Moulders who run small injection presses lose money while the mould stands open and someone fishes out the sprue. They want a swing-arm take-out robot that bolts to the top of the fixed platen, reaches down into the open mould, takes the sprue or a small part, and drops it beside the press. We sell through dealers, who fit it in a morning and stock its spares, so wear parts should be ordinary trade items. It is a middle-priced product, and we make 300 a year. We have a general machine-building shop with milling, turning, sheet metal, welding, wiring and assembly. Foundries, extruders, moulders, gear cutters, spring makers, platers and board assemblers are within reach.

The air is warm and oily, and many plastics are glass-filled. Grease must not reach the mould. On a stop or a power cut, nothing may fall or swing. The press may close only when the mould area is proven free. For a mould change one person must clear the crane's path without unbolting the robot, and then find the old position again.

| Need | Target or limit |
|---|---|
| Vertical stroke | 600 mm |
| Load held | 0.5 kg |
| Sprue thickness | 3 to 8 mm |
| Gripping line, from platen face | 50 to 370 mm |
| Gripping depth below platen top | at least 350 mm |
| Gap under raised hand, above platen top | at least 150 mm |
| Hand turn before release | 90° |
| Swing-out, settable, either side | 60 to 80° |
| In, grip and out, with 100 mm forward move | at most 1.5 s |
| Top of robot above platen | at most 1,450 mm |
| Left in front of platen face at mould change | at most 10 mm |
| Mass without pendant | at most 50 kg |
| Supply | 200 V single phase, 600 W; air at 5 bar |
| Platen pad | 200 mm deep, 160 mm wide |
| Platen holes | M10, two lines 100 mm apart, rows 15, 55 and 95 mm from the face |

---

**What 1.5 seconds demands**

I estimate 1 kg for wrist and gripper, 2.4 kg for the arm with its rail, and 6.1 kg for the carriage. With the load, 3.9 kg moves vertically and 10 kg moves along the beam.

At 2 m/s and 20 m/s², 600 mm takes 0.4 s and needs 3.9 × 29.8 = 116 N. A forward move of 100 mm at 1.2 m/s and 15 m/s² takes 0.16 s and needs 150 N. Down, forward, grip in 0.1 s, back and up add to 1.23 s.

**How high the swing axis sits**

The axis lies 400 mm above the platen. The raised jaw tips then hang 213 mm below it, which leaves 187 mm under the hand. Fully down, the middle of the grip is 400 mm below the platen's top.

A two-stage telescopic arm would stand about 300 mm lower, but it puts a second rail and belt into the mould space. A single 822 mm arm tops out at 1,285 mm, so the headroom allows the simpler one.

**Swinging with air**

The swing needs only two positions, so a third servo buys little. A cylinder in front of the column pushes a crank pin on the beam's root plate.

The hard moment is the return from 90° with the arm up: 9.81 × (12.3 × 0.05 + 6.1 × 0.115 + 2.4 × 0.46) = 24 N m, from estimated masses. The lever there is 45 mm. A 40 mm bore with a 16 mm rod pulls 528 N, or 24 N m, with nothing over. A 50 mm bore with a 20 mm rod pulls 825 N, or 37 N m.

The crank pin is clamped in a curved slot whose centre is the cylinder's tail pin. Moving it changes the angle from 50 to 90° but leaves the home position alone. The other half of the slot swings to the other side.

The hollow swing shaft runs in two 6007 bearings with centres 86 mm apart. At full reach the overhang is about 98 N × 0.50 m + 121 N × 0.32 m = 88 N m, so each carries 1.0 to 1.2 kN from weight. The cylinder's pull, 49 mm in front of the front bearing, adds up to 825 × 135 / 86 = 1.3 kN there. Their static rating is near 10 kN.

**Moving toward the mould**

The carriage runs on two 15 mm rails, 87 mm apart. A belt drive would keep 0.9 kg of motor and gearbox off the carriage, but it needs a tensioned pulley at the free end and a motor at the crowded root. I use a fixed rack, with the motor on the carriage. A 100 W servo through 5:1 and a 38-tooth, module 1 pinion gives 0.32 × 5 / 0.019 = 84 N, about 75 after losses, and three times that at peak. Its speed is 1.19 m/s.

The beam is a closed aluminium extrusion of 36.5 × 130 mm. It is weakest when swung flat: 98 × 467³ / (3 × 69,000 × 360,000) = 0.13 mm.

Air cushions on a rod stand just beyond the programmed move, to catch an overrun. At full speed that brings 0.5 × 10 × 1.19² = 7.1 J, and up to 225 N × 10 mm = 2.3 J more if the motor still pushes, but 5 bar on their 32 mm bore takes only 402 N × 10 mm = 4.0 J. Their needle valves must take the rest, so the maker's rating has to be checked, or larger cushions fitted, before release.

**Dropping 600 mm quickly**

A 15 mm ball screw of 20 mm lead would need 6,000 rpm, above its whirling speed over some 750 mm between bearings. An open toothed belt is clamped at both ends of the arm instead, and wraps a pulley on the carriage between two idlers. A 200 W servo through 3:1 and a 24-tooth 5M pulley gives 0.64 × 3 / 0.0191 = 100 N, about 90 after losses, and 270 at peak. Its brake holds 1.3 × 3 / 0.0191 = 204 N against a weight of 38 N.

The arm is a 40 × 25 mm extruded tube. Swung level and fully out, it sags under hand and load by 14.7 × 750³ / (3 × 69,000 × 40,500) = 0.7 mm, and by about 1 mm with its own weight. That is harmless for dropping sprues.

**A hand that turns and bites**

A 20 mm piston cut as a rack turns a 16-tooth pinion. It travels 12.6 mm for 90°, and gives 157 N × 8 mm = 1.26 N m before seal friction.

The gripper's 18 mm piston pushes a cross pin through slanted slots in two jaws. I expect 31 to 45 N at each jaw on a 6 mm sprue. At 0.3 friction the lower figure holds 2 × 31 × 0.3 = 19 N, against 0.5 × 29.8 = 15 N. Teeth add to that. A spring opens the jaws, so one air line is enough.

**Turning aside for the crane**

The column turns 90° on a spigot in the base plate. A ratchet lever clamps it, but I estimate that friction holds only about 102 N m. With the arm swung level, the vertical drive's peak makes 270 N × 0.537 m = 145 N m. An 8 mm index pin at 65 mm radius therefore takes all of it: 2.23 kN, or 45 MPa in shear. It also finds the old position again. The pivot lies 122 mm behind the platen's face, which brings the drives and the belt guard at least 10 mm behind that face when turned.

**What 300 a year suits**

- **Column:** cast iron in green sand around one core, with 7 mm walls and 1.5° of draft. A weldment would need many bosses and windows fitted, then stress relief before boring. Only foot, top, bosses, lug and the flank beside it are milled or bored; the screw holes are drilled in a jig.
- **Beam and arm:** extrusions. The beam is milled where rails, rack and stops seat, the arm's foot is broached for the wrist bracket, and both are milled at the openings for cables and tubes.
- **Covers, trays and boxes:** laser-cut and folded steel, without press tools.
- **Carriage and drive plates, wrist and gripper bodies:** milled aluminium. The bores that seals rub on are hard anodised.
- **Shafts and pins:** turned steel. The wrist's pinion is hobbed.
- **Bought:** motors, gearboxes, guides, bearings, rack, chain, cylinder, cushions and valves, so that dealers can get spares.

**Cables, air and stopping**

Cables and tubes pass through the shaft's 26 mm bore. Motor cables continue in a chain on the beam's front, and unplug at its root. A tied loop feeds the hand.

Swing and wrist valves close all ports without current. A plain grip valve would open the jaws then and drop a held sprue, so this one is detented and keeps its last position. A check valve between regulator and manifold traps the air if the supply fails too. A still 0.5 kg needs 8.2 N at each jaw, which it has down to (43 + 84 × 8.2 / 31) × 5 / 127 = 2.6 bar, with 43 N for spring and seal. Unplugging the air doesn't empty the manifold, so for service the grip valve's two buttons are pressed in turn, with the hand empty, until no more air comes out. The last bar or so is too weak to shift the valve, and leaves as the 8 mm tube is pulled from the manifold. The swing cylinder keeps its air even then, so the beam is swung out beforehand, with the arm up: there its weight rests at the end of the stroke, and it can't swing when a tube comes off.

Two stop channels cut the contactor, drives, brake and valves. The "mould area free" signal passes two force-guided relays in series, read back every cycle, since a single one stuck on would free the press. Both are fed only through the arm-up or swing-out switch.

**Building and servicing**

Base, column and swing shaft come first. The beam is built on a bench with rails, rack and stops, then screwed to the shaft's flange. Arm, carriage and wrist follow, then belt, valves, control box and wiring. The belt is tightened by a jack screw at the arm's top. The box lid hangs by its roof when unscrewed.

**Check against the brief**

| Target | Verdict |
|---|---|
| Stroke 600 mm | Met, 606 between the buffers |
| Load 0.5 kg | Missed in a stop at speed, otherwise to be tested; 19 N of friction against 15 N is under the usual factor of 2, so a full load must be moved up and down at 8 m/s² (0.5 × 17.8 = 9 N); a stop at speed fails by the sum, since the brake then puts 0.5 × 204 / 3.9 = 26 N on the grip, more than friction holds; the gripper needs a larger piston, sized for a 3 mm sprue, where the slots press about a fifth less than at 6 mm, and the stop must then be tried too |
| Sprue 3 to 8 mm | Met; the toothed faces open 12.7 mm at their upper end and 21.5 at the tips, and shut to about 1 mm |
| Gripping line 50 to 370 mm | Missed at the near end: the arm reaches 35 to 415, but the hand's tube loop stands about 60 mm toward the platen and would touch it at 50; all the hand's tubes must go round its side away from the beam, to be tried through the 90° turn |
| Depth 350 mm | Met, 400 |
| Gap 150 mm | Met, 187 |
| Hand turn 90° | Met |
| Swing 60 to 80° | Met, 50 to 90 either side |
| 1.5 s | To be tested; 1.23 calculated, 1.38 with a full load, which takes 0.55 s to go up at 8 m/s² |
| Height 1,450 mm | Met as it stands, 1,285; to be checked again with the swing's rod lock, which has 165 to fit in |
| Mould change, 10 mm | Met; the control box lid stands 1 mm in front |
| Mass 50 kg | To be tested; rated at 44 kg, as my own estimates add to 43.6 before the rod lock and a taller column, so it must be weighed with them |
| Supply | Met on rating: 300 W of motors and a 36 W supply, within 600 W |
| Platen pad and holes | Met, base 180 × 140 mm, with six holes for M10 screws on the same lines and rows |
| Grease | Missed on the arm: a catcher lies under the beam's rails, but the arm's greased rail enters the mould with only the blocks' wipers; it needs a dry, plastic-lined guide, with play and friction to be tested |
| Warm, oily air, glass-filled plastics | Not shown; the guide blocks are sealed, but the control box has open vents and the jaws have no set hardness; the box's heat and oil must be worked out, and the jaws' hardness set and their wear tested |
| Stop and power cut | Missed for the swing, and for a full load at speed: trapped air gives and leaks, so its cylinder needs a spring-set rod lock, and to make room for it the swing axis must go up and the hand down by as much; the arm is held by its brake, and a still sprue by the detented grip valve; a full load slips by the sum in a stop at speed, and needs the larger piston, as above; valve leakage, swing drift and how long the grip lasts without supply to be tested |
| Press closes only when clear | Missed as wired, since one switch stuck on frees the press with the arm inside; each switch needs a second in series, compared every cycle, and the arm's second one needs a target, and room for its lead in the shaft and the chain. To be tested, with each switch and relay failed in turn |
| Trade spares | Partly met: bearings, guides, belt, seals and cushions are trade items, the jaws, the gripper's spring and the wrist's rack and pinion are our own; may dealers stock them from us? |
| Fitted in a morning | To be tested |
| Middle price | Not costed |

The model below has none of the changes that the table still asks for, and can't be released without them. The pivot lock has about 0.21 mm of play at 65 mm radius, which is 1.7 mm at full reach; the lever clamps it out in normal work.

design.py (build123d, millimetres) builds the pieces and their assembly, and ends with product, the parts list, where each made piece names the folder of its shop programs. Its other words: bodies: what moves as one, the first standing still; joins: how the copies of a body hold; joints: a tree, each at 0 in the pose drawn; stops: copies that meet at the end of a range; loops: pins that close a linkage; couples: gears, screws, belts and cables; springs: their two ends; cables: drawn only; order: each copy with the way it comes from, and how far; show: about six seconds of the product at work; stands: false if it is held, hung or bolted down; mounted: what a wall, door or bench holds; along: threaded on before the wire is fixed; edge: stands at a table's edge; yearly: how many are made in a year; spec: the ratings, loads, sizes and flows of such a product; drives: what moves each axis; tools: tool points with their payload; unit: two parts of one bought reducer or screw. Part 1 of 5:

FILE: design.py
"""Swing take-out robot for injection moulding machines: 600 mm vertical stroke, with a turning wrist."""

import math

from build123d import *


# ---------------------------------------------------------------- Standard sizes
PITCH = {3: 0.5, 4: 0.7, 5: 0.8, 6: 1, 8: 1.25, 10: 1.5, 14: 1.5, 16: 2, 20: 1.5, 25: 1.5, 35: 1.5}  # M14, M20, M25 and M35 are fine threads
CLEAR = {3: 3.4, 4: 4.5, 5: 5.5, 6: 6.6, 8: 9, 10: 11, 16: 17.5}  # ISO 273, medium
SINK = {3: 6.5, 4: 8, 5: 10, 6: 11, 8: 15, 10: 18}  # counterbores for ISO 4762
SUNK, THREAD = {3: 3.5, 4: 4.5, 5: 5.5}, {3: 7.5, 4: 10.5, 5: 13}  # usual depths of counterbores and blind threads
CAP_HEAD = {3: (5.5, 2.5), 4: (7, 3), 5: (8.5, 4), 6: (10, 5), 8: (13, 6)}  # head, key
BUTTON_HEAD = {3: (5.7, 1.65, 2), 4: (7.6, 2.2, 2.5), 5: (9.5, 2.75, 3)}  # head, height, key
BEARINGS = {"6007": (35, 62, 14), "6200": (10, 30, 9), "608": (8, 22, 7), "688": (8, 16, 5), "6801": (12, 21, 5)}
CLINCH = {3: (4.2, 6.3, 1.5), 4: (5.4, 7.9, 2)}  # self-clinching nuts: hole, body, height
WIDE_WASHER = (5.3, 15, 1.2)  # ISO 7093 M5
EARTH_STUD, EARTH_WASHER = (4, 12), (4.3, 8, 1)  # self-clinching stud M4; toothed washer DIN 6798 A
LEAD_IN, TIGHT, PIN_GRIP, IRON_GRIP = 0.5, 0.01, 0.03, 0.02  # a pressed outer ring has an N6 seat; an m6 dowel is pressed into a hole reamed under size, less so in cast iron
X, Y, Z = Vector(1, 0, 0), Vector(0, 1, 0), Vector(0, 0, 1)


def grid(first, second):
    return [(a, b) for a in first for b in second]


def square(side, centre=(0, 0)):
    return grid((centre[0] - side / 2, centre[0] + side / 2), (centre[1] - side / 2, centre[1] + side / 2))


def bolt_circle(diameter, centre=(0, 0)):
    return square(diameter / math.sqrt(2), centre)


def polar(radius, angle, centre=(0, 0)):
    return centre[0] + radius * math.cos(math.radians(angle)), centre[1] + radius * math.sin(math.radians(angle))


AXIS_Z = 400  # swing axis above the platen
PIVOT_X, PIVOT_TURN = 122, 90  # mould-change pivot
LEAN, SWING_TURN = 17, 90
REACH, REACH_MIN, REACH_MAX = 274, 35, 415  # arm from the platen's face
LOWERED, STROKE = 190, 600
WRIST_TURN = 90

# ---------------------------------------------------------------- Base and pivot (origin under the base, at the platen's face)
BASE_L, BASE_W, BASE_T, BASE_R = 180, 140, 20, 14
PLATEN_BOLTS, PLATEN_SINK = grid((15, 55, 95), (-50, 50)), 11
PLUG_D, PLUG_TOP, PLUG_RECESS = 44, 27.5, (72, 9)
PLUG_PROFILE = [(16, 1), (67, 1), (68, 1.5), (68, 9), (43.95, 9), (43.95, PLUG_TOP - 1), (42, PLUG_TOP), (16, PLUG_TOP)]
PLUG_DOWEL_R, STOP_PIN_R, GROOVE_W, GROOVE_DEPTH = 15, 36, 8.2, 6
LEVER_TURN, LEVER_L, LEVER_RISE = -18, 154, 32
LOCK_R, LOCK_ANGLE = 65, 65  # an index plunger behind the column's foot locks the pivot at both ends of its turn
LOCK_AT = polar(LOCK_R, LOCK_ANGLE, (PIVOT_X, 0))
LOCK_THREAD, LOCK_PITCH, LOCK_THREAD_L, LOCK_HEX, LOCK_HEX_H = 16, 1.5, 26, 17, 8  # index plunger M16 x 1.5
LOCK_PIN_D, LOCK_STROKE, LOCK_STEM_D, LOCK_KNOB_D, LOCK_KNOB_H = 8, 8, 5, 28, 24
LOCK_SEAT = BASE_T + 0.5 + LOCK_THREAD_L  # the pulled pin clears the base plate
LOCK_SLOT, LOCK_SLOT_DEPTH = (10, LOCK_PIN_D + 0.05), 9  # the slots point at the pivot, so the spigot alone centres the column
LOCK_LUG_HALF, LOCK_LUG_R, LOCK_FLANK = 16, 10, 47  # the column's flank is milled back with the seat, to leave room for a spanner

# ---------------------------------------------------------------- Column
DRAFT, COLUMN_WALL, COLUMN_TOP, FLOOR_Z = 1.5, 7, 460, 50
COLUMN_FRONT, COLUMN_BACK, COLUMN_HALF = 84, 178, 40
COLUMN_ROWS = [(30, 64, 55), (40, 69, 50), (65, 78, 44), (100, COLUMN_FRONT, COLUMN_HALF), (470, COLUMN_FRONT, COLUMN_HALF)]  # height, front, half width
FOOT_FRONT, FOOT_HALF, FOOT_TOP, CAST_STOCK = 60, 62, 36, 3
BOLT_RECESS = (105, 40.5, 9)  # end, floor and radius: the foot is drawn in, so that a key reaches every platen bolt from above
HEAD_ROOM = ((102, 154), (330, 452))  # between the bearing lands
SIDE_WINDOWS = [((115, 153), (223, 327), 7), ((96, 126), (129, 201), 14), ((99, 159), (FLOOR_Z + 3, 107), 25)]  # at the parting plane
LEVER_WINDOW, LEVER_WINDOW_TOP = 56, 150
CORE_HOLE_X, CORE_HOLE_D, CORED_BORE = 130, 30, 56
BOSS_D, BOSS_FRONT, BOSS_BACK = 78, 75, 182
TAIL_FACE, TAIL_Z, TAIL_BOSS_D, TAIL_THREAD = 48, 34, 25, 19
HEAD_COVER, HEAD_COVER_T, HEAD_COVER_SCREWS = ((110, 170), (-32, 32)), 3, grid([CORE_HOLE_X], (-23, 23))
MANIFOLD, MANIFOLD_T, MANIFOLD_SCREWS, MANIFOLD_PORTS = ((88, 150), (204, 273)), 14, grid((108, 142), [212]), grid((95, 124), [213])
SWITCH_CASE, SWITCH_T, SWITCH_SCREWS = ((128, 154), (158, 188)), 15, [(133, 163), (149, 183)]
MANIFOLD_FACE, SWITCH_FACE = -COLUMN_HALF - MANIFOLD_T, -COLUMN_HALF - SWITCH_T
REGULATOR_H, REGULATOR_PORTS = 60, [Vector(x, 0, -26) for x in (-24, 24)]
CHECK_L, CHECK_HEX = 25, 14  # the check valve also brings the regulator's elbow clear of its body
FILTER_AT, FILTER_SEAT, FILTER_SCREWS, FILTER_BRACKET_T = (156, -74), 146, grid((146, 164), [126]), 3
GAUGE_LINE = (135, -47.5)  # the tube from the manifold down to the pressure switch
FITTING_PLATE, FITTING_SCREWS = ((158, 206), (181, 310)), grid([165], (205, 265))
THROTTLES = [(193, z + step) for z in (199, 245, 291) for step in (-8, 8)]
THROTTLE_HALF, VALVE_TUBES = 13, (4, 4, 6)  # tubes of gripper, wrist and swing
THROTTLE_Y, VALVE_ROWS, VALVE_PORTS_X = -24, (232, 248, 264), (123, 135)
SHEET, THIN_SHEET = 2, 1.5

# ---------------------------------------------------------------- Control box
BOX_X, BOX_Y, BOX_Z = (128, 272), (COLUMN_HALF, 121), (102, 440)
BOX_SCREWS = [(144, 122), (163, 122), (144, 205), (144, 425)]
GROMMET_AT, GROMMET_D, GLAND_AT, GLAND_D, GLAND_L = (142, 298), 16, (82, 412), 25, 22
EARTHS_AT, COLUMN_EARTH_AT, EARTH_WINDOW = [(205, 62), (181, 62)], (152, 150), 14  # one stud for the inlet alone, one for the onward leads
VENTS, VENT = grid([75], [*range(200, 250, 6), *range(330, 380, 6)]), (40, 2.4)  # on the side, and too narrow for a 2.5 mm probe
LID_RETURN, LID_SCREWS, LID_SLOT = 100, grid([107], (157, 385)), (108, 210)
LID_EARTH_AT, LID_PLAY, LID_HOOK_X, LID_HOOK = (208, 118), 0.6, 190, 7  # the lid's roof sheds drips, and hooks behind the box
BOX_UNITS = {"drive": (105, 120, 35), "supply": (51, 78, 28), "contactor": (45, 58, 55)}
DRIVES_AT, SUPPLY_AT, CONTACTOR_AT = [(213, 250), (213, 374)], (241, 148), (191, 157)
INLET_AT, INLET_CUT, INLET_PITCH, INLET_DEPTH = (240, 95), (47, 28), 40, 65  # IEC 60320 C14 module with fuse, switch and filter
SOCKETS = {"pendant": ((156, 96), 18, 28), "press": ((190, 96), 24, 34)}  # place, shell and screw pitch
SOCKET_DEPTH = 18
BOARD_AT, BOARD_SIZE, BOARD_T, STANDOFF, STANDOFF_D = (200, 312), (120, 220), 1.6, 8, 4.2
BOARD_HOLES = grid((-55, 55), (-105, -35, 35, 105))
BOARD_PLUGS = {"arm up": (34, 102), "grip": (14, 102), "vertical drive": (-26, 102), "swing in": (-52, 84), "swing out": (-52, 68), "pressure": (-52, 52), "swing valve": (-52, 19),
               "wrist valve": (-52, -1), "grip valve": (-52, -19), "kick drive": (-52, -58), "contactor": (52, -18), "supply": (52, -54), "pendant": (-34, -101), "press": (22, -101)}
PLUG_PEGS = [(BOARD_PLUGS[name][0] + side * half, BOARD_PLUGS[name][1] - 4.3) for name, half in (("pendant", 5.35), ("press", 12.85)) for side in (-1, 1)]  # Micro-Fit 3.0 headers of 12 and 22 poles

# ---------------------------------------------------------------- Swing (origin on the swing axis; y and z lean with the beam)
ROOT, PLATE_T = 52, 12  # the beam's root and the slotted plate behind it
FLANGE, FRONT_SEAT, REAR_SEAT, SHAFT_END, SHAFT_BORE, PILOT_D = ROOT + PLATE_T, 80, 166, 192, 26, 36
SHAFT_PROFILE = [(SHAFT_BORE + 2, 54), (PILOT_D - 1, 54), (PILOT_D - 0.03, 54.5), (PILOT_D - 0.03, FLANGE), (69, FLANGE), (70, FLANGE + 0.5), (70, 73), (69, 73.5),
                 (42, 73.5), (42, FRONT_SEAT), (35.01, FRONT_SEAT), (35.01, FRONT_SEAT + 15), (35, FRONT_SEAT + 16), (35, SHAFT_END - 1), (33, SHAFT_END),
                 (SHAFT_BORE + 2, SHAFT_END), (SHAFT_BORE, SHAFT_END - 1), (SHAFT_BORE, 55)]  # the front ring is pressed on (k5), the rear one slides under the nut (h6)
SHAFT_RELIEF = (32.6, 179, 182)  # behind the M35 x 1.5 thread
FLANGE_SCREWS, FLANGE_DOWEL, DOWEL_HOLE = bolt_circle(54), (0, -27), 6.1
SPACER_L = REAR_SEAT - FRONT_SEAT - BEARINGS["6007"][2]  # both spacers are faced to this length, so the nut and the cap clamp rings, not balls
SPACER_PROFILE, INNER_SPACER_PROFILE = ([(bore + 1, 0), (outside - 0.8, 0), (outside, 0.4), (outside, SPACER_L - 0.4), (outside - 0.8, SPACER_L), (bore + 1, SPACER_L), (bore, SPACER_L - 0.5), (bore, 0.5)]
                                        for bore, outside in ((CORED_BORE, 61.8), (35.1, 42)))
CAP_L, CAP_GAP, CAP_SCREWS = 20, 0.5, bolt_circle(70)  # the gap lets the cap clamp both outer rings at any tolerance
CAP_NOSE = REAR_SEAT + BEARINGS["6007"][2] - BOSS_BACK - CAP_GAP
CAP_PROFILE = [(55, CAP_NOSE), (61, CAP_NOSE), (61.9, CAP_NOSE + 0.5), (61.9, 0), (BOSS_D, 0), (BOSS_D, CAP_L - 1), (BOSS_D - 2, CAP_L), (32, CAP_L), (28, CAP_L - 2), (28, 14), (55, 14)]
SLOT_R, SLOT_W, SLOT_HALF, PIN_Y = 318, 14, 101, -78  # the slot is an arc about the cylinder's tail pin, so the home position stays wherever the crank pin is set
FULL_SWING_Y = -48.5  # the crank pin gives 90 degrees here, 63 as it is set, and 50 at the slot's end; the slot's other half gives the other side
SLOT_CENTRE = (0, TAIL_Z - AXIS_Z)
PIN_AT = (PIN_Y, SLOT_CENTRE[1] + math.sqrt(SLOT_R**2 - PIN_Y**2))
PLATE_OUTLINE = [(-108, -12, 6), (-78, -35, 6), (-123, -54, 6), (-106, -85, 6), (0, -95), (106, -85, 6), (123, -54, 6), (72, 10, 20), (-20, 112, 10), (-36, 157, 8), (-70, 157, 9), (-70, 137, 8),
                 (-50, 134, 6), (-56, 124, 4), (-108, 124, 6)]
SLOT_RIM = 19
BEAM_EARTH_AT = (20, 40)
CYLINDER_X, BARREL_D, BORE_D, ROD_D, CYLINDER_STROKE = 38, 55, 50, 20, 100
BARREL, BARREL_TUBE, BANDS, PORTS = (18, 229), (46, 191), (58, 178), (32, 215)
CHAMBER, PISTON_L = 53, 30
SWITCH_STATIONS = (CHAMBER + PISTON_L / 2, CHAMBER + PISTON_L / 2 + CYLINDER_STROKE)
ROD_END_W, ROD_END_T, ROD_END_L, ROD_THREAD, ROD_END_SEAT, ROD_END_HOLE = 40, 22, 50, 19, 20, 26
ROD_END_BORE = BEARINGS["6200"][1] - TIGHT
CRANK_PROFILE = [(0, 29), (9, 29), (10, 29.5), (10, 47), (14, 47), (14, 49.5), (24, 49.5), (24, ROOT), (13.8, ROOT), (13.8, 62.5), (12.8, 63), (10, 63), (10, 79), (8, 80), (0, 80)]
CRANK_RELIEF, CRANK_TAP, CRANK_WASHER = (7.8, 63, 66), 11, (10.5, 25, 4)

# ---------------------------------------------------------------- Beam and kick axis
TIP, END_T = -570, 10
FACE, BACK, BOTTOM, TOP = -105, -68.5, -18, 112
BEAM_VOID, BEAM_PORTS, PORT_THREAD = ((-101, -76.5), (-2, 96)), grid((-96, -80), (-9, 103)), 18
MIDDLE_PORT, PORT_RIB = (-82, 45), 5  # a rib inside the back takes the end plate's middle screw
BEAM_DOWELS, DOWEL, DOWEL_DEPTH, DOWEL_SLIP = grid([-88], (-9, 103)), (5, 16), 9, 5.03
RAIL_SEAT, SEATS_END, SEAT_CORNER = BACK - 2, -42, 5  # rails and rack lie in milled channels, each against the lower shoulder
STOP_GROOVE = ((-91, -85), (TOP - 4, TOP))  # guides both stop blocks
FACE_WINDOWS, WINDOW_R = [((-4, 28), (30, 73)), ((-268, -220), (3, 31))], 6
JUNCTION_AT, JUNCTION_D, JUNCTION_PITCH, JUNCTION_OUTLET, JUNCTION_L = (33, 70), 27, 28.5, 18, 29  # the chain's cables unplug at the beam's root
TUBE_HOLE_AT, TUBE_HOLE_D = (38, 14), 10
END_OUTLINE = [(FACE, BOTTOM, 3), (-66, BOTTOM, 3), (-42, 126, 20), (-43, 160, 12), (-76, 160, 8), (-76, 120, 7), (FACE, 120, 3)]
END_SLOT, END_SLOT_SIZE = (-64, 112), (22, 9)
RAIL_W, RAIL_H, RAIL_PITCH, RAIL_END, RAIL_SINK = 15, 12.5, 60, 20, 5.3  # 15 mm low-profile guide
BLOCK_W, BLOCK_H, LONG_BLOCK, SHORT_BLOCK, BLOCK_PITCH = 34, 24, 57, 40, 26
BLOCK_THREAD = 7  # the M4 threads of a 15 mm low-profile block
KICK_RAILS, KICK_RAIL_START, KICK_RAIL_L = (5, 92), -568, 520
KICK_RAIL_SCREWS = grid([KICK_RAIL_START + s for s in range(RAIL_END, KICK_RAIL_L, RAIL_PITCH)], KICK_RAILS)
MODULE, BACKLASH, PRESSURE_ANGLE = 1, 0.08, 20  # of both racks and their pinions
KICK_PINION, KICK_PINION_Y, KICK_TEETH, KICK_PINION_W, KICK_SET_Z = (-83, 53), -62.5, 38, 10, -10  # on the carriage
KICK_RACK_SIDE, KICK_RACK_TEETH, KICK_RACK_HOLES = 12, 159, grid(range(30, 500, 110), [4.5])
KICK_RACK_AT = (KICK_PINION[0] - REACH - 63.5 * math.pi * MODULE, KICK_PINION[1] - MODULE * (KICK_TEETH / 2 - 1) - KICK_RACK_SIDE)
KICK_RACK_SCREWS = [(KICK_RACK_AT[0] + x, KICK_RACK_AT[1] + z) for x, z in KICK_RACK_HOLES]
CHANNELS = [(z - RAIL_W / 2, z + RAIL_W / 2 + 1) for z in KICK_RAILS] + [(KICK_RACK_AT[1], KICK_RACK_AT[1] + KICK_RACK_SIDE + 1)]
PULLEY_D, PULLEY_TEETH, PULLEY_BORE, BELT_PITCH, BELT_W, BELT_T, IDLER_D = 37, 24, 12, 5, 15, 2, 40  # HTD 5M; the idlers bend the belt's back less than the pulley bends its front
IDLER_PROFILE = [(18, -10), (IDLER_D + 5, -10), (IDLER_D + 5, -8.5), (IDLER_D, -8.5), (IDLER_D, 8.5), (IDLER_D + 5, 8.5), (IDLER_D + 5, 10), (23, 10), (22 - TIGHT, 9.5), (22 - TIGHT, -7), (18, -7)]
PULLEY_SET_Z, HUB_D, MOTOR_FLANGE_T, MOTOR_SOCKETS = -14, 26, 6, {"encoder": 24, "power": 44}
KICK_DRIVE = dict(side=42, pilot=35, circle=46, screw=4, gear=55, ratio=5, frame=40, spigot=30, motor_circle=46, shaft=8, motor=85, rotor=(21, 28), reach=32)  # 100 W
LIFT_DRIVE = dict(side=60, pilot=40, circle=52, screw=5, gear=62, ratio=3, frame=60, spigot=50, motor_circle=70, shaft=14, motor=112, rotor=(31, 26), reach=42)  # 200 W with brake
TRAY_X, TRAY_FLOOR, TRAY_FRONT, TRAY_SCREWS = (-530, -60), -12, -144, grid((-328, -307, -203, -182), [20])
TRAY_FLANGE, TRAY_END_SCREW, TRAY_NOTCH = 7, (-450, 1.5), 4  # behind the chain, and notched round the window's guard
TEE_AT, TEE_HALF, TEE_H, TEE_PORT_Y = (-140, -117), 16, 9, 6.5
TRAY_LIP = [(-420, -16), (-420, -8), (-358, 12), (-210, 12), (-98, -8), (-98, -16)]
CATCHER_X, CATCHER_SCREWS = (-580, -22), grid(range(-530, -40, 120), [-90])
CATCHER_LINE = [(-103, BOTTOM - THIN_SHEET / 2), (-79, BOTTOM - THIN_SHEET / 2), (-59, -33), (-59, -22)]
TICK_STEP, TICKS_X, MARKER_WALL = 10, (-570, -30), 6
MARKERS_X, MARKER_W, MARKER_SCREW = (-460, -103), 12, Vector(0, CATCHER_LINE[-1][0] + THIN_SHEET / 2 + 0.4 + MARKER_WALL, CATCHER_LINE[-1][1] - 3)
ROD_AT, STOP_ROD_D, STOP_BORE = (-60, 146), 10, 10.1
STOPS_X, STOP_T, CUSHION_AT, CUSHION_D, CUSHION_L, PLUNGER_L = (-467, -88), 24, (-100, 146), 42, 98, 32
CUSHION_BORE, CUSHION_STROKE, CUSHION_PISTON = 32, 10, (-14, -2)  # pushed right in, the plunger still keeps the hood 2 off the valve bracket
STOP_FRONT, STOP_TOP = -122, 166
OVERRUN, COLLAR = 2, (20, 10)  # a collar on the rod, and the slotted plate, keep each cushion within this of the kick's end
STOP_FOOT, STOP_SOLE = ((-32, STOP_T / 2), (-103, -73), (STOP_GROOVE[1][0] + 0.3, TOP + 7)), TOP + 0.1
STOP_TONGUE = (STOP_GROOVE[0][0] + 0.06, STOP_GROOVE[0][1] - 0.06)  # takes the cushion's moment about the rod
STOP_OUTLINE = [(STOP_FOOT[1][0], TOP), (STOP_FOOT[1][1], TOP), (STOP_FOOT[1][1], 134, 7), (-50, 134, 4), (-50, STOP_TOP, 4), (STOP_FRONT, STOP_TOP, 2), (STOP_FRONT, 130, 2), (STOP_FOOT[1][0], 130, 7)]
VALVE_SCREWS, VALVE_T, VALVE_PORT = grid((-6, 6), [161]), 12, Vector(17, -6, -14)
VALVE_BRACKET = [(-16, 168), (34, 168), (34, 129), (16, 129), (-16, 146)]
CHAIN_PITCH, CHAIN_H, CHAIN_W, CHAIN_Y, CHAIN_START = 26, 22, 27, -127, (-318, -1)
CHAIN_RUN, CHAIN_BEND, CHAIN_LIMIT, CHAIN_END_SCREWS = 5, 7, 30, (21, 31)  # links in each run and in the bend
CHAIN_END_L, COMB_L = 36, 12  # the cables are tied to a comb on each end bracket

# ---------------------------------------------------------------- Carriage (origin where the arm crosses the swing axis)
CARRIAGE_Y, LIFT_SEAT = (RAIL_SEAT + BLOCK_H, RAIL_SEAT + BLOCK_H + 13), -36.5  # the vertical blocks lie in a channel, against the shoulder next to the drive
CARRIAGE_TOP = 114
CARRIAGE_OUTLINE = [(-133, -14, 4), (-35, -14, 4), (-35, 35, 7), (10, 80, 7), (27, 80, 4), (27, 186, 3), (-26, 186, 3), (-26, 168, 7), (-37, 168, 3), (-37, CARRIAGE_TOP, 7), (-133, CARRIAGE_TOP, 6)]
KICK_BLOCKS, LIFT_BLOCKS, LIFT_CHANNEL = grid((-113, -53), KICK_RAILS), (103, 165), (-BLOCK_W / 2, BLOCK_W / 2 + 0.5)
KICK_BLOCK_SCREWS = [p for at in KICK_BLOCKS for p in square(BLOCK_PITCH, at)]
LIFT_BLOCK_SCREWS = grid((-BLOCK_PITCH / 2, BLOCK_PITCH / 2), LIFT_BLOCKS)
TIE_MOUNT_AT, TIE_MOUNT_H, TIE_MOUNT_WEB = Vector(-62, -40, CARRIAGE_TOP), 6, 2
DRIVE_PLATE_X, DRIVE_PLATE_BACK = (-35, -23), 108
BUFFER_X = sum(DRIVE_PLATE_X) / 2
DRIVE_PLATE_SCREWS, DRIVE_PLATE_DOWELS = grid([BUFFER_X], (106, 134, 160)), grid([BUFFER_X], (120, 147))
LUG, LUG_HALF, BUFFER_D, BUFFER_H, BUFFER_STUD = (134, 152), 12, 16, 20, 8  # a buffer stands on each side of the lug, 3 beyond the stroke
DRIVE_OUTLINE = [(CARRIAGE_Y[1], 99), (-LUG_HALF, 99, 2), (-LUG_HALF, LUG[0], 4), (LUG_HALF, LUG[0], 4), (LUG_HALF, 99, 2), (DRIVE_PLATE_BACK, 99, 6), (DRIVE_PLATE_BACK, 175, 6),
                 (LUG_HALF, 175, 2), (LUG_HALF, LUG[1], 4), (-LUG_HALF, LUG[1], 4), (-LUG_HALF, 168, 2), (CARRIAGE_Y[1], 168)]
LIFT_PULLEY, LIFT_IDLERS = (76, 137), grid([38.5], (110, 164))
ARM_UP_AT, ARM_UP_GAP, SWITCH_PITCH, SWITCH_L = (0, 102), 1, 1, 36  # the switch faces the lower stop pin's flat steel head
SWITCH_PLATE, SWITCH_PLATE_T, SWITCH_PLATE_SCREWS = [(-24, 92, 2), (10, 92, 3), (10, 112, 3), (-12, 112, 2), (-12, 132, 2), (-24, 132, 2)], 3, grid([-18], (113, 126))
GUARD_X, GUARD_Y, GUARD_Z, GUARD_MOUTH = (DRIVE_PLATE_X[1] + 0.5, 20.5), (14, DRIVE_PLATE_BACK + THIN_SHEET), (84.5, 189.5), 27
GUARD_SCREWS, GUARD_TAP = grid([BUFFER_X], (112, 162)), 7.5
HOOD_HALF, HOOD_FRONT, HOOD_SCREWS, CLIP_AT = 29, -143, grid((-105, -90, -70), [178]), (6, 174)
HOOD_SLOT, HOOD_SLOT_R = ((-21, -2), (135, 171)), 8
EDGE_LINER, EDGE_LIP = 1, (2.5, 1.2)  # rubber guards on the two edges that moving cables pass
CLIP_EYE, CLIP_WALL, CLIP_W, CLIP_REACH, CLIP_EAR = (14, 9), 1.2, 8, 12.5, 1.5
ROOT_CLIP_AT, ARM_CLIP_AT = (-17, 80), (5.5, 480)  # the hose loop is clipped at both its feet
HOOD_SHORT_SIDE = -83  # the side toward the column ends here, so that the brake can bend the other
HOOD_SIDE = [(-150, 205), (-79, 205, 20), (-30, 180, 4), (-33, 172, 2), (-62, 172, 4), (-70, 160, 4), (-88, 160, 4), (-88, 134, 4), (-150, 134)]
STRIKER_HALF, STRIKER_FRONT, STRIKER_SINK = HOOD_HALF - SHEET, -112, 29.5
STRIKER_NOTCH, STRIKER_NOTCH_R = ((-16, 16), (125, 156)), 6  # lets the cables through, clear of both stop blocks
STRIKER_OUTLINE, STRIKER_SCREWS = [(CARRIAGE_Y[0], 163), (CARRIAGE_Y[0], 186), (STRIKER_FRONT, 186, 2), (STRIKER_FRONT, 139, 2), (-90, 139, 2), (-90, 163, 7)], grid((-6, 6), [174])
POINTER_OUTLINE = [(-89, 11, 2), (-89, -16, 2), (-81, -26, 2), (-81, -37, 2), (-55, -37, 2), (-55, -26, 2), (-62, -16, 2), (-77, -16, 2), (-77, 11, 2)]
POINTER_SCREWS = grid([-83], (-7, 5))

# ---------------------------------------------------------------- Arm (origin at its foot)
ARM_FOOT, ARM_L, ARM_W, ARM_D = -139, 822, 40, 25
ARM_VOID = ((-17, 17), (-7.5, 8.5))
MOUTH, MOUTH_L = ((-17.4, 17.4), (-7.9, 8.9)), 43  # the foot of the void is broached to size, true to the outside
TONGUE, TONGUE_LEAD = [(low + 0.06, high - 0.06) for low, high in MOUTH], 0.8
ARM_RAIL_START, ARM_RAIL_L = 24, 760
ARM_RAIL_SCREWS = grid([0], [ARM_RAIL_START + s for s in range(RAIL_END, ARM_RAIL_L, RAIL_PITCH)])
STOP_PINS, STOP_PIN_D, STOP_HEAD_D, STOP_HEAD_H, STOP_PIN_TAP = (51, 733), 10, 18, 9, 13
STOP_PIN_PROFILE = [(0, 0.5 - ARM_W), (STOP_PIN_D - 1, 0.5 - ARM_W), (STOP_PIN_D - 0.03, 1 - ARM_W), (STOP_PIN_D - 0.03, 0), (STOP_HEAD_D, 0), (STOP_HEAD_D, STOP_HEAD_H - 0.5),
                    (STOP_HEAD_D - 1, STOP_HEAD_H), (0, STOP_HEAD_H)]  # the shank bears in both walls of the arm
SIDE_HOLES, SIDE_HOLE_D = grid([0], (102, 345, 775)), 4
ARM_WINDOW, HOSE_SLOTS, HOSE_SLOT = ((-12, 12), (790, 816)), (420, 88), (44, 14)
FOOT_SCREWS, SMALL_FOOT_SCREWS = grid((-12.5, 12.5), (16, 36)), grid((-11, 0, 11), [6])
SEAT_W, SEAT_L, SEAT_T, SEATS_Z, SEAT_SCREWS = 36, 50, 6, (8, 798), grid((-13, 13), (-18, 18))
TENSION_HEAD, TENSION_ROUND, TENSION_REACH, JACK_Y = (27, 35), 5, -14, -2.5
TENSION_TAIL, TENSION_SLOT, TENSION_SLOTS = -28, 12, [(x, z - 1) for x, z in SEAT_SCREWS]  # the slots take up a whole tooth and the belt's stretch
TONGUE_H, BRACKET_H, BRACKET_FLANGE, WRIST_SCREWS = 41, 33, (-30, 28, 7), grid((-8, 8), (-22, 21))

# ---------------------------------------------------------------- Wrist (origin at the top of its body)
WRIST_X, WRIST_Y, WRIST_STEP, WRIST_H = (-15, 26), (-42, 33), 15, 47
RACK_X, RACK_Z, RACK_D, PINION_TEETH = 11, -31, 20, 16
RACK_STROKE = math.radians(WRIST_TURN) * MODULE * PINION_TEETH / 2
RACK_ENDS, RACK_FLAT, RACK_SEALS = (RACK_STROKE - 41, 32), (-13.3, 25.8), (-18, 28.5)
RACK_PROFILE = [(0, RACK_ENDS[0]), (13, RACK_ENDS[0]), (14, RACK_ENDS[0] + 0.5), (14, -21.5), (19, -21.5), (19.94, -21), (19.94, RACK_ENDS[1] - 0.5), (19, RACK_ENDS[1]), (0, RACK_ENDS[1])]
SEAL_CORD, SEAL_GROOVE, SEAL_DEPTH = 2, 2.6, 1.7
PORT_RELIEF = (22, 8.5)  # the front seal passes the port untouched
PINION_Z, UPPER_SEAT, PINION_ROOM, SHAFT_ROOM = (-38, -24), -17, 19, 12
UPPER_BORE = BEARINGS["688"][1] + 0.02  # the thin ring slides in, and a retaining compound of medium strength holds it without squeezing it
PINION_DEPTH, UPPER_DEPTH = WRIST_H + UPPER_SEAT - 1, WRIST_H + UPPER_SEAT + BEARINGS["688"][2] + 0.1  # both seats are left bare, the lower is H7; both journals are k5
PINION_PROFILE = [(0, -73), (11, -73), (11.98, -72.5), (11.98, -48), (12.005, -47.5), (12.005, -42), (13.4, -42), (13.4, PINION_Z[0]), (18, PINION_Z[0]), (18, PINION_Z[1]), (10, PINION_Z[1]),
                  (10, UPPER_SEAT), (8.004, UPPER_SEAT), (8.004, -13), (7, -12.5), (0, -12.5)]
PINION_FLAT = (5, -68, -58)
WRIST_CAP, WRIST_CAP_T, WRIST_CAP_SCREWS, WRIST_PORT_Y = 29, 4.5, square(22), -36
SPIGOT_L = WRIST_Y[1] - RACK_ENDS[1]
CAP_SEAT_D, STATIC_CORD, CAP_SEAL_GAP = 25, 1.5, 1.15  # each cap seats metal to metal, and its spigot squeezes an O-ring 22 x 1.5
RETAINER, RETAINER_T, RETAINER_SCREWS, RETAINER_SINK = ((-15, 15), (-22, 22)), 3, grid([-7], (-16, 16)), 6.8
TOOL_TOP, TOOL_BLOCK, TOOL_H = -51, ((-32, 32), (-18, 16)), 24
TOOL_BORE, TOOL_SET_Z, TOOL_SCREWS, TOOL_LOCK_CLEAR = 12, -12, grid((-22, 22), (-9, 9)), 14

# ---------------------------------------------------------------- Gripper (origin at the top of its plate)
GRIP_PLATE, GRIP_PLATE_T, GRIP_SCREWS = ((-33, 33), (-24, 16)), 10, grid((-10.5, 10.5), (-7.5, 7.5))
GRIP_TOP = -GRIP_PLATE_T
GRIP_SPIGOT_D, GRIP_CROWN, PLATE_GROOVE = 17.9, GRIP_TOP - 4.5, (15.6, GRIP_TOP - 3.2, GRIP_TOP - 1.2)  # the plate's spigot centres the body and carries an O-ring 15 x 1.5
GRIP_W, GRIP_D, GRIP_SHOULDER, GRIP_NECK, NECK_D = 28, 22, -60, -72, 17
GRIP_BORE, GRIP_FLOOR, GRIP_ROD, GRIP_STROKE = 18, -50, 8, 12
GRIP_PORT, GRIP_PORT_TAP = Vector(-27, GRIP_PLATE[1][0], -GRIP_PLATE_T / 2), 5.5
GRIP_PLUG, GRIP_PLUG_TAP, AIR_WAY, AIR_HOLE_X = Vector(GRIP_PLATE[0][0], 0, GRIP_PORT.Z), 4, (2.5, 29), -5.6  # two crossing drillings, one plugged
GRIP_VENT, MAGNET, MAGNET_SEAT = Vector(-GRIP_W / 2, 0, GRIP_FLOOR + 3), (6, 3), (6.1, 3.2)
CHEEK_T, CHEEK_END, CHEEK_SCREWS = 2.5, -123, grid((-9, 9), [-66])
JAW_PIVOT, JAW_W, JAW_TURN, PIN_D = (5.5, -117), 16.6, 16, 4
CROSS_PIN_Z, BLADE_T, BLADE_TOP, TAIL_R = -79, 4, -61, 4
SERRATIONS, SERRATION_D, SERRATION_DEPTH, SERRATION_PITCH = 5, 2.5, 0.7, 3.5
CROSS_CUTS, CROSS_CUT_W, CROSS_CUT_R = (-4.5, 0, 4.5), 2.5, 10  # they part the ridges into teeth, so that a runner can't slide along them
FINGER_TIP, TAIL_T, JAW_BORE = (12.3, -154.5, 1.6), (JAW_W - BLADE_T) / 2 - 0.2, PIN_D + 0.1
GRIP_PISTON_PROFILE = [(0, CROSS_PIN_Z - 4.5), (7, CROSS_PIN_Z - 4.5), (7.94, CROSS_PIN_Z - 4), (7.94, -22.5), (17, -22.5), (17.94, -22), (17.94, -15.7), (17, -15.2), (8.6, -15.2), (8.6, GRIP_CROWN),
                       (0, GRIP_CROWN)]
GRIP_SEAL_Z, GRIP_SEAL_ROOT = -18.8, 14.42  # a light squeeze of a tenth, so that the spring always beats the seal
SPRING = dict(wire=1.2, outer=15, coils=8, free=51, fitted=27.5)  # 24 N with the jaws open, 36 N shut
GRIP_SENSOR_SCREW = (8.5, -53)


# ---------------------------------------------------------------- Features
def on_x(x, spots):
    return [Vector(x, y, z) for y, z in spots]


def on_y(y, spots):
    return [Vector(x, y, z) for x, z in spots]


def on_z(z, spots):
    return [Vector(x, y, z) for x, y in spots]


def end_view(x):
    """Sketch plane at x, drawn in (y, z); it extrudes toward +x."""
    return Plane.YZ.offset(x)


def front_view(y):
    """Sketch plane at y, drawn in (x, z); it extrudes toward -y."""
    return Plane.XZ.offset(-y)


def top_view(z):
    return Plane.XY.offset(z)


def facing(point, way):
    return Location(Plane(point, x_dir=Y if abs(way.X) > 0.9 else X, z_dir=way))


def span(pair):
    return pair[1] - pair[0]


def outline(corners):
    """A polygon; a third number in a corner is its radius."""
    area = sum(a[0] * b[1] - b[0] * a[1] for a, b in zip(corners, [*corners[1:], corners[0]]))
    with BuildSketch() as sketch:
        Polygon(*[c[:2] for c in (corners if area > 0 else corners[::-1])], align=None)
        for a, b, *radius in corners:
            if any(radius):
                fillet(sketch.vertices().sort_by_distance((a, b, 0))[0], radius[0])
    return sketch.sketch


def panel(first, second, radius=0):
    corners = [(first[0], second[0]), (first[1], second[0]), (first[1], second[1]), (first[0], second[1])]
    return outline([(*c, radius) if radius else c for c in corners])


def slots(centres, length, width, angle=0):
    with BuildSketch() as sketch:
        with Locations(*centres):
            SlotOverall(length, width, rotation=angle)
    return sketch.sketch


def arc_slot(centre, radius, start, turn, width):
    with BuildSketch() as sketch:
        with BuildLine() as path:
            CenterArc(centre, radius, start, turn)
        SlotArc(path.wire(), width)
    return sketch.sketch


def wrap(*wheels):
    """The outline of a band round wheels (x, y, radius), taken anticlockwise; a negative radius is passed on its other side."""
    runs = []
    for (ax, ay, ar), (bx, by, br) in zip(wheels, [*wheels[1:], wheels[0]]):
        side = math.degrees(math.atan2(by - ay, bx - ax) - math.acos((ar - br) / math.hypot(bx - ax, by - ay)))
        runs.append((polar(ar, side, (ax, ay)), polar(br, side, (bx, by))))
    with BuildSketch() as sketch:
        with BuildLine():
            for run, following in zip(runs, [*runs[1:], runs[0]]):
                straight = Line(*run)
                TangentArc(run[1], following[0], tangent=straight % 1)
        make_face()
    return sketch.sketch


def folded(line, thickness):
    """The section of a sheet along its middle line, bent at an inner radius of one thickness."""
    points = [Vector(*p) for p in line]
    ways = [(b - a).normalized() for a, b in zip(points, points[1:])]
    sides = []
    for hand in (1, -1):
        side = []
        for point, before, after in zip(points, [ways[0], *ways], [*ways, ways[-1]]):
            mitre = Z.cross(before + after) / (1 + before.dot(after))
            corner, turn = point + mitre * (hand * thickness / 2), before.cross(after).Z * hand
            side.append((corner.X, corner.Y) if abs(turn) < 1e-6 else (corner.X, corner.Y, thickness * (1 if turn > 0 else 2)))
        sides += side[::hand]
    return outline(sides)


def turned(profile, at=Vector(), way=Z, mode=Mode.ADD):
    """Revolves a list of (diameter, station) about an axis."""
    revolve(facing(at, way) * (Plane.XZ * outline([(d / 2, s) for d, s in profile])), Axis(at, way), mode=mode)


def block(xs, ys, zs, mode=Mode.ADD):
    with Locations((sum(xs) / 2, sum(ys) / 2, sum(zs) / 2)):
        Box(abs(span(xs)), abs(span(ys)), abs(span(zs)), mode=mode)


def boss(points, way, diameter, length, mode=Mode.ADD):
    with Locations(*[facing(p, way) for p in points]):
        Cylinder(diameter / 2, length, align=(Align.CENTER, Align.CENTER, Align.MIN), mode=mode)


def hexagon(point, way, across, length, mode=Mode.ADD):
    with BuildSketch() as sketch:
        RegularPolygon(across / 2, 6, major_radius=False)
    extrude(facing(point, way) * sketch.sketch, length, mode=mode)


def drill(points, way, diameter, depth):
    boss(points, way, diameter, depth, Mode.SUBTRACT)


def countersink(points, way, diameter, depth):
    with Locations(*[facing(p, way) for p in points]):
        Cone(diameter / 2, diameter / 2 - depth, depth, align=(Align.CENTER, Align.CENTER, Align.MIN), mode=Mode.SUBTRACT)


def seat(points, way, diameter, depth):
    """A reamed or bored hole with its lead-in."""
    drill(points, way, diameter, depth)
    countersink(points, way, diameter + 2 * LEAD_IN, LEAD_IN)


def tap(points, way, size, depth):
    """A blind thread, with the core drilled three pitches deeper."""
    drill(points, way, size, depth)
    drill(points, way, size - PITCH[size], depth + 3 * PITCH[size])


def counterbore(points, way, size, depth, sunk):
    drill(points, way, CLEAR[size], depth)
    drill(points, way, SINK[size], sunk)


def groove(at, way, root, start, end):
    turned([(root, start), (root + 12, start), (root + 12, end), (root, end)], at, way, Mode.SUBTRACT)


def gear_outline(teeth, module, backlash):
    """Involute spur teeth, with a tooth on +x."""
    pitch, pressure = module * teeth / 2, math.radians(PRESSURE_ANGLE)
    base, root, tip = pitch * math.cos(pressure), pitch - 1.25 * module, pitch + module
    involute = lambda angle: math.tan(angle) - angle
    half = lambda r: math.degrees((math.pi * module / 2 - backlash) / (2 * pitch) + involute(pressure) - involute(math.acos(min(base / r, 1))))
    radii = [base + (tip - base) * k / 4 for k in range(5)]
    with BuildSketch() as sketch:
        with BuildLine():
            for k in range(teeth):
                middle, following = k * 360 / teeth, (k + 1) * 360 / teeth
                for hand in (-1, 1):
                    Line(polar(root, middle + hand * half(base)), polar(base, middle + hand * half(base)))
                    Spline(*[polar(r, middle + hand * half(r)) for r in radii])
                RadiusArc(polar(tip, middle - half(tip)), polar(tip, middle + half(tip)), -tip)
                RadiusArc(polar(root, middle + half(base)), polar(root, following - half(base)), -root)
        make_face()
    return sketch.sketch


# ---------------------------------------------------------------- Standard parts
def make_cap_screw(size, length):
    head, key = CAP_HEAD[size]
    with BuildPart() as screw:
        turned([(0, -length), (0.76 * size, -length), (size, 0.12 * size - length), (size, 0), (head, 0), (head, 0.9 * size), (0.9 * head, size), (0, size)])
        hexagon(Z * size, -Z, key, 0.55 * size, Mode.SUBTRACT)
    return screw.part


def make_button_screw(size, length):
    head, height, key = BUTTON_HEAD[size]
    with BuildPart() as screw:
        turned([(0, -length), (0.76 * size, -length), (size, 0.12 * size - length), (size, 0), (head, 0), (head, 0.15 * height), (0.9 * head, 0.4 * height), (1.25 * key, height), (0, height)])
        hexagon(Z * height, -Z, key, 0.6 * height, Mode.SUBTRACT)
    return screw.part


def make_sunk_screw(size, length):
    with BuildPart() as screw:
        turned([(0, -length), (0.8 * size, -length), (size, 0.1 * size - length), (size, -0.62 * size), (2.24 * size, 0), (0, 0)])
        hexagon(Vector(), -Z, 2, 1.3, Mode.SUBTRACT)
    return screw.part


def make_set_screw(size, length):
    with BuildPart() as screw:
        turned([(0, -length), (0.76 * size, -length), (size, 0.12 * size - length), (size, 0), (0, 0)])
        hexagon(Vector(), -Z, size / 2, 0.39 * length, Mode.SUBTRACT)
    return screw.part


def make_shoulder_screw():
    with BuildPart() as screw:
        turned([(0, -36), (8, -36), (10, -35), (10, -20), (11.97, -20), (11.97, 0), (18, 0), (18, 8), (16, 9), (0, 9)])
        hexagon(Z * 9, -Z, 6, 5, Mode.SUBTRACT)
    return screw.part


def make_nut(size, across, height):
    with BuildPart() as nut:
        hexagon(Vector(), Z, across, height)
        drill([Vector()], Z, size, height)
    return nut.part


def make_prevailing_nut():
    with BuildPart() as nut:  # ISO 10511 M4
        hexagon(Vector(), Z, 7, 3.2)
        turned([(0, 3.2), (6.6, 3.2), (5.6, 5), (0, 5)])
        drill([Vector()], Z, 4, 5)
    return nut.part


def make_ring(bore, outside, width):
    """Washers, spacers, standoffs, pins and springs."""
    with BuildPart() as ring:
        turned([(bore, 0), (outside, 0), (outside, width), (bore, width)])
    return ring.part


def make_clinch_nut(size):
    hole, body, height = CLINCH[size]
    with BuildPart() as nut:
        turned([(size, -0.9), (hole, -0.9), (hole, 0), (body, 0), (body, height), (size, height)])
    return nut.part


def make_edge_guard(window, radius, wall):
    """A rubber U-strip round an opening; the wall lies from y = 0 toward +y."""
    lip, thick = EDGE_LIP
    grown = lambda by: panel(*[(low - by, high + by) for low, high in window], radius + by)
    with BuildPart() as guard:
        extrude(front_view(0) * grown(0), -wall)
        extrude(front_view(0) * grown(lip), thick)
        extrude(front_view(wall) * grown(lip), -thick)
        extrude(front_view(wall + thick) * grown(-EDGE_LINER), wall + 2 * thick, mode=Mode.SUBTRACT)
    return guard.part


def make_collar():
    outside, width = COLLAR
    with BuildPart() as collar:  # DIN 705 A10
        boss([X * -width / 2], X, outside, width)
        drill([X * -width / 2], X, STOP_ROD_D, width)
        drill([Vector()], Y, 5, outside)
    return collar.part


def make_inner_ring(name):
    bore, outside, width = BEARINGS[name]
    return make_ring(bore, bore + 0.32 * (outside - bore), width)


def make_outer_ring(name):
    bore, outside, width = BEARINGS[name]
    shield, rim = bore + 0.32 * (outside - bore) + 0.1, outside - 0.26 * (outside - bore)
    with BuildPart() as ring:
        turned([(shield, 0.3), (rim, 0.3), (rim, 0), (outside, 0), (outside, width), (rim, width), (rim, width - 0.3), (shield, width - 0.3)])
    return ring.part


def make_o_ring(bore, cord=SEAL_CORD):
    with BuildPart() as ring:
        Torus((bore + cord) / 2, cord / 2)
    return ring.part


def make_lock_nut():
    with BuildPart() as nut:  # KM7
        turned([(35, 0), (44, 0), (52, 2.5), (52, 8), (35, 8)])
        with PolarLocations(26, 4):
            Box(4, 5, 20, mode=Mode.SUBTRACT)
    return nut.part


def elbow_mouth(tube, neck=3):
    body = 1.3 * tube + 3
    return Vector(1.5 * body + 1.5, 0, neck + 0.5 + body / 2)


def make_elbow(tube, stud, length, neck=3):
    """Push-in elbow: its stud points to -z and its tube leaves toward +x."""
    body, mouth = 1.3 * tube + 3, elbow_mouth(tube, neck)
    with BuildPart() as elbow:
        boss([Vector()], -Z, stud, length)
        hexagon(Vector(), Z, body, neck)
        boss([Z * neck], Z, body - 1, body + 0.5)
        boss([mouth], -X, body - 1.5, mouth.X)
        boss([mouth], -X, body, 1.5)
        drill([mouth], -X, tube, mouth.X)
        drill([-Z * length], Z, stud / 2, length + mouth.Z)
    return elbow.part


def make_straight_fitting():
    with BuildPart() as fitting:
        turned([(2.5, -4), (5, -4), (5, 0), (7.5, 0), (7.5, 12), (8.5, 12), (8.5, 13.5), (4, 13.5), (4, 2), (2.5, 2)])
        hexagon(Z * 0.5, Z, 8, 5)
        drill([Vector()], Z, 2.5, 6)
    return fitting.part


# ---------------------------------------------------------------- Base and column
def make_base_plate():
    pivot = [(PIVOT_X, 0)]
    with BuildPart() as plate:
        extrude(panel((0, BASE_L), (-BASE_W / 2, BASE_W / 2), BASE_R), BASE_T)
        counterbore(on_z(BASE_T, PLATEN_BOLTS), -Z, 10, BASE_T, PLATEN_SINK)
        seat(on_z(BASE_T, pivot), -Z, PLUG_D, BASE_T)
        drill(on_z(0, pivot), Z, *PLUG_RECESS)
        extrude(top_view(BASE_T) * arc_slot(pivot[0], STOP_PIN_R, 0, PIVOT_TURN, GROOVE_W), -GROOVE_DEPTH, mode=Mode.SUBTRACT)
        for angle in (LOCK_ANGLE, LOCK_ANGLE + PIVOT_TURN):
            extrude(top_view(BASE_T) * slots([polar(LOCK_R, angle, pivot[0])], *LOCK_SLOT, angle), -LOCK_SLOT_DEPTH, mode=Mode.SUBTRACT)
            chamfer(plate.edges(Select.LAST).group_by(Axis.Z)[-1], LEAD_IN)
    return plate.part


def make_pivot_plug():
    with BuildPart() as plug:
        turned(PLUG_PROFILE)
        seat([Vector(-PLUG_DOWEL_R, 0, PLUG_TOP)], -Z, 5 - PIN_GRIP, 7)
    return plug.part


def drafted(front, back, half, radius):
    """A section of the casting, widest at its parting plane y = 0."""
    lean = half * math.tan(math.radians(DRAFT))
    return outline([(front, 0), (front + lean, -half, radius), (back - lean, -half, radius), (back, 0), (back - lean, half, radius), (front + lean, half, radius)])


def ridge(low, high, half, radius=None):
    """An end view of the casting whose top and bottom fall away from the parting plane."""
    lean = half * math.tan(math.radians(DRAFT))
    return outline([(0, low), (half, low + lean, radius), (half, high - lean, radius), (0, high), (-half, high - lean, radius), (-half, low + lean, radius)])

def inside_corners(solid):
    """The edges where two faces meet in a hollow angle."""
    corners = []
    for edge in solid.edges():
        at = edge @ 0.5
        normals = [face.normal_at(at) for face in solid.faces() if edge in face.edges()]
        if normals[0].dot(normals[-1]) < 0.93 and solid.is_inside(at + (normals[0] - normals[-1]).normalized() * 0.2):
            corners.append(edge)
    return corners


def make_column_blank():
    """The outside of the column as it is cast, with stock on its foot, top and bosses."""
    with BuildPart() as blank:
        loft([top_view(z) * drafted(front, COLUMN_BACK, half, 7) for z, front, half in COLUMN_ROWS], ruled=True)
        extrude(end_view(0) * ridge(0, COLUMN_TOP + CAST_STOCK, FOOT_HALF), BASE_L, mode=Mode.INTERSECT)
        with BuildPart():
            extrude(drafted(FOOT_FRONT, COLUMN_BACK + 2, FOOT_HALF, 10), FOOT_TOP + 1)
            extrude(end_view(0) * ridge(BASE_T - CAST_STOCK - 1, FOOT_TOP, FOOT_HALF + 1), BOSS_BACK, mode=Mode.INTERSECT)
        with BuildPart():  # the lug for the index plunger
            left, right, tip = LOCK_AT[0] - LOCK_LUG_HALF, LOCK_AT[0] + LOCK_LUG_HALF, LOCK_AT[1] + LOCK_LUG_HALF
            lean = tip * math.tan(math.radians(DRAFT))
            extrude(outline([(left - lean, 0), (right + lean, 0), (right, tip, LOCK_LUG_R), (left, tip, LOCK_LUG_R)]), LOCK_SEAT + CAST_STOCK + 2)
            extrude(end_view(0) * ridge(BASE_T - CAST_STOCK - 1, LOCK_SEAT + CAST_STOCK + 1, tip + 1), BOSS_BACK, mode=Mode.INTERSECT)
        turned([(0, TAIL_FACE - 3), (2, TAIL_FACE - 3), (TAIL_BOSS_D, TAIL_FACE - 2), (TAIL_BOSS_D, COLUMN_FRONT), (0, COLUMN_FRONT)], Z * TAIL_Z, X)
        fillet(inside_corners(blank.solid()), 2)
        turned([(0, BOSS_FRONT - 0.5), (2, BOSS_FRONT - 0.5), (BOSS_D - 6, BOSS_FRONT + 0.8), (BOSS_D, BOSS_FRONT + 4), (BOSS_D, BOSS_BACK + 2), (2, BOSS_BACK + 3.5), (0, BOSS_BACK + 3.5)], Z * AXIS_Z, X)
        fillet(blank.edges(Select.NEW), 3)
        end, floor, radius = BOLT_RECESS
        for side in (-1, 1):
            extrude(outline([(0, side * floor), (end, side * floor, radius), (end + floor * math.tan(math.radians(DRAFT)), 2 * side * floor), (0, 2 * side * floor)]), COLUMN_ROWS[3][0], mode=Mode.SUBTRACT)
    return blank.part


def make_column_core(prints=25):
    """The hollow of the column with its windows, which run on into the core prints."""
    front, back, half = COLUMN_FRONT + COLUMN_WALL, COLUMN_BACK - COLUMN_WALL, COLUMN_HALF - COLUMN_WALL
    with BuildPart() as core:
        for xs, (low, high) in (((front, back), (FLOOR_Z, HEAD_ROOM[1][0] + 20)), HEAD_ROOM):
            with BuildPart() as room:
                extrude(top_view(low) * drafted(*xs, half, 4), high - low)
                fillet(room.edges().group_by(Axis.Z)[0] + room.edges().group_by(Axis.Z)[-1], 3)
        for xs, zs, radius in SIDE_WINDOWS:
            extrude(front_view(0) * panel(xs, zs, radius), COLUMN_HALF + prints, both=True, taper=DRAFT)
        with BuildPart():
            extrude(end_view(back - 10) * ridge(FLOOR_Z + 1, LEVER_WINDOW_TOP, LEVER_WINDOW / 2, 8), 2 * prints)
            extrude(drafted(front, COLUMN_BACK + prints, COLUMN_HALF, 4), COLUMN_TOP, mode=Mode.INTERSECT)
        for at, way, size, start, end in ((Z * AXIS_Z, X, CORED_BORE, BOSS_FRONT - prints, BOSS_BACK + prints), (X * CORE_HOLE_X, Z, CORE_HOLE_D, AXIS_Z, COLUMN_TOP + prints)):
            turned([(0, start - 1), (2, start - 1), (size, start), (size, end), (2, end + 1), (0, end + 1)], at, way)
    return core.part


def make_column():
    wall = COLUMN_WALL + 3
    with BuildPart() as column:
        add(make_column_blank())
        add(make_column_core(), mode=Mode.SUBTRACT)
        block((TAIL_FACE, BOSS_BACK), (-BASE_W, BASE_W), (BASE_T, COLUMN_TOP), Mode.INTERSECT)
        seat([Vector(BOSS_BACK, 0, AXIS_Z)], -X, BEARINGS["6007"][1], BOSS_BACK - FRONT_SEAT)
        tap(on_x(BOSS_BACK, [(y, AXIS_Z + z) for y, z in CAP_SCREWS]), -X, 4, 12)
        tap([Vector(TAIL_FACE, 0, TAIL_Z)], X, 10, TAIL_THREAD)
        seat([Vector(PIVOT_X, 0, BASE_T)], Z, PLUG_D, PLUG_TOP + 0.5 - BASE_T)
        drill([Vector(PIVOT_X, 0, BASE_T)], Z, CLEAR[16], FLOOR_Z - BASE_T)
        drill([Vector(PIVOT_X - PLUG_DOWEL_R, 0, BASE_T)], Z, 5.5, 15)
        seat([Vector(PIVOT_X + STOP_PIN_R, 0, BASE_T)], Z, 8 - IRON_GRIP, 15)
        drill([Vector(PIVOT_X + STOP_PIN_R, 0, BASE_T)], Z, 7.7, 15.5)
        block((COLUMN_FRONT, BOSS_BACK), (LOCK_FLANK, BASE_W), (LOCK_SEAT, LOCK_SEAT + 2 * LOCK_HEX_H), Mode.SUBTRACT)
        drill(on_z(BASE_T, [LOCK_AT]), Z, LOCK_THREAD, LOCK_SEAT - BASE_T)
        drill(on_z(COLUMN_TOP, HEAD_COVER_SCREWS), -Z, 4, wall)
        drill(on_y(-COLUMN_HALF, MANIFOLD_SCREWS + FITTING_SCREWS), Y, 4, wall)
        drill(on_y(-COLUMN_HALF, SWITCH_SCREWS), Y, 3, wall)
        drill(on_y(-COLUMN_HALF, FILTER_SCREWS), Y, 5, wall)
        drill(on_y(COLUMN_HALF, BOX_SCREWS), -Y, 5, wall)
        drill(on_y(COLUMN_HALF, [COLUMN_EARTH_AT]), -Y, 4, wall)
        drill(on_x(COLUMN_BACK, [(THROTTLE_Y, z) for _, z in THROTTLES]), -X, 8, wall)
    return column.part


def make_head_cover():
    with BuildPart() as cover:
        extrude(panel(*HEAD_COVER, 5), HEAD_COVER_T)
        drill(on_z(0, HEAD_COVER_SCREWS), Z, CLEAR[4], HEAD_COVER_T)
    return cover.part


def make_ratchet_lever():
    with BuildPart() as lever:
        turned([(0, -50), (13, -50), (16, -48.5), (16, 0), (28, 0), (28, 18), (34, 20), (34, 38), (28, 42), (0, 42)])
        turned([(0, 10), (12, 10), (12, 66), (19, 68), (23, 110), (23, LEVER_L - 8), (19, LEVER_L - 2), (10, LEVER_L), (0, LEVER_L)], Z * LEVER_RISE, X)
        hexagon(Z * 42, -Z, 10, 8, Mode.SUBTRACT)  # with the handle lifted, a key runs the screw in
    return lever.part


def make_pivot_lock():
    """Body of the index plunger; the origin is its shoulder. Its spring and the notch that keeps the knob up are inside."""
    with BuildPart() as body:
        turned([(0, -LOCK_THREAD_L), (LOCK_THREAD - 2, -LOCK_THREAD_L), (LOCK_THREAD, 1 - LOCK_THREAD_L), (LOCK_THREAD, 0), (0, 0)])
        hexagon(Vector(), Z, LOCK_HEX, LOCK_HEX_H)
        drill([Z * -LOCK_THREAD_L], Z, LOCK_PIN_D, LOCK_THREAD_L)
        drill([Vector()], Z, LOCK_STEM_D + 0.1, LOCK_HEX_H)
    return body.part


def make_pivot_lock_pin():
    """The index plunger's pin with its knob, as it stands when it locks."""
    pin, tip, top = LOCK_PIN_D - 0.03, -LOCK_THREAD_L - LOCK_STROKE, LOCK_HEX_H + LOCK_KNOB_H
    with BuildPart() as plunger:
        turned([(0, tip), (pin - 1, tip), (pin, tip + 0.5), (pin, -LOCK_STROKE), (LOCK_STEM_D, -LOCK_STROKE), (LOCK_STEM_D, LOCK_HEX_H), (0, LOCK_HEX_H)])
        turned([(0, LOCK_HEX_H), (LOCK_HEX, LOCK_HEX_H), (LOCK_HEX, top - 12), (LOCK_KNOB_D, top - 7), (LOCK_KNOB_D, top - 3), (LOCK_KNOB_D - 6, top), (0, top)])
    return plunger.part


# ---------------------------------------------------------------- Air supply
def make_filter_bracket():
    """With its nut eased, the regulator slides out of the open slot, so that the bowl can be taken off."""
    (x, y), thick = FILTER_AT, FILTER_BRACKET_T
    with BuildPart() as bracket:
        extrude(end_view(x - 21) * folded([(-COLUMN_HALF - thick / 2, 118), (-COLUMN_HALF - thick / 2, FILTER_SEAT + thick / 2), (y - 16, FILTER_SEAT + thick / 2)], thick), 42)
        extrude(top_view(FILTER_SEAT) * slots([(x, y - 15)], 58.4, 28.4, 90), thick, mode=Mode.SUBTRACT)
        drill(on_y(-COLUMN_HALF, FILTER_SCREWS), -Y, CLEAR[5], thick)
    return bracket.part
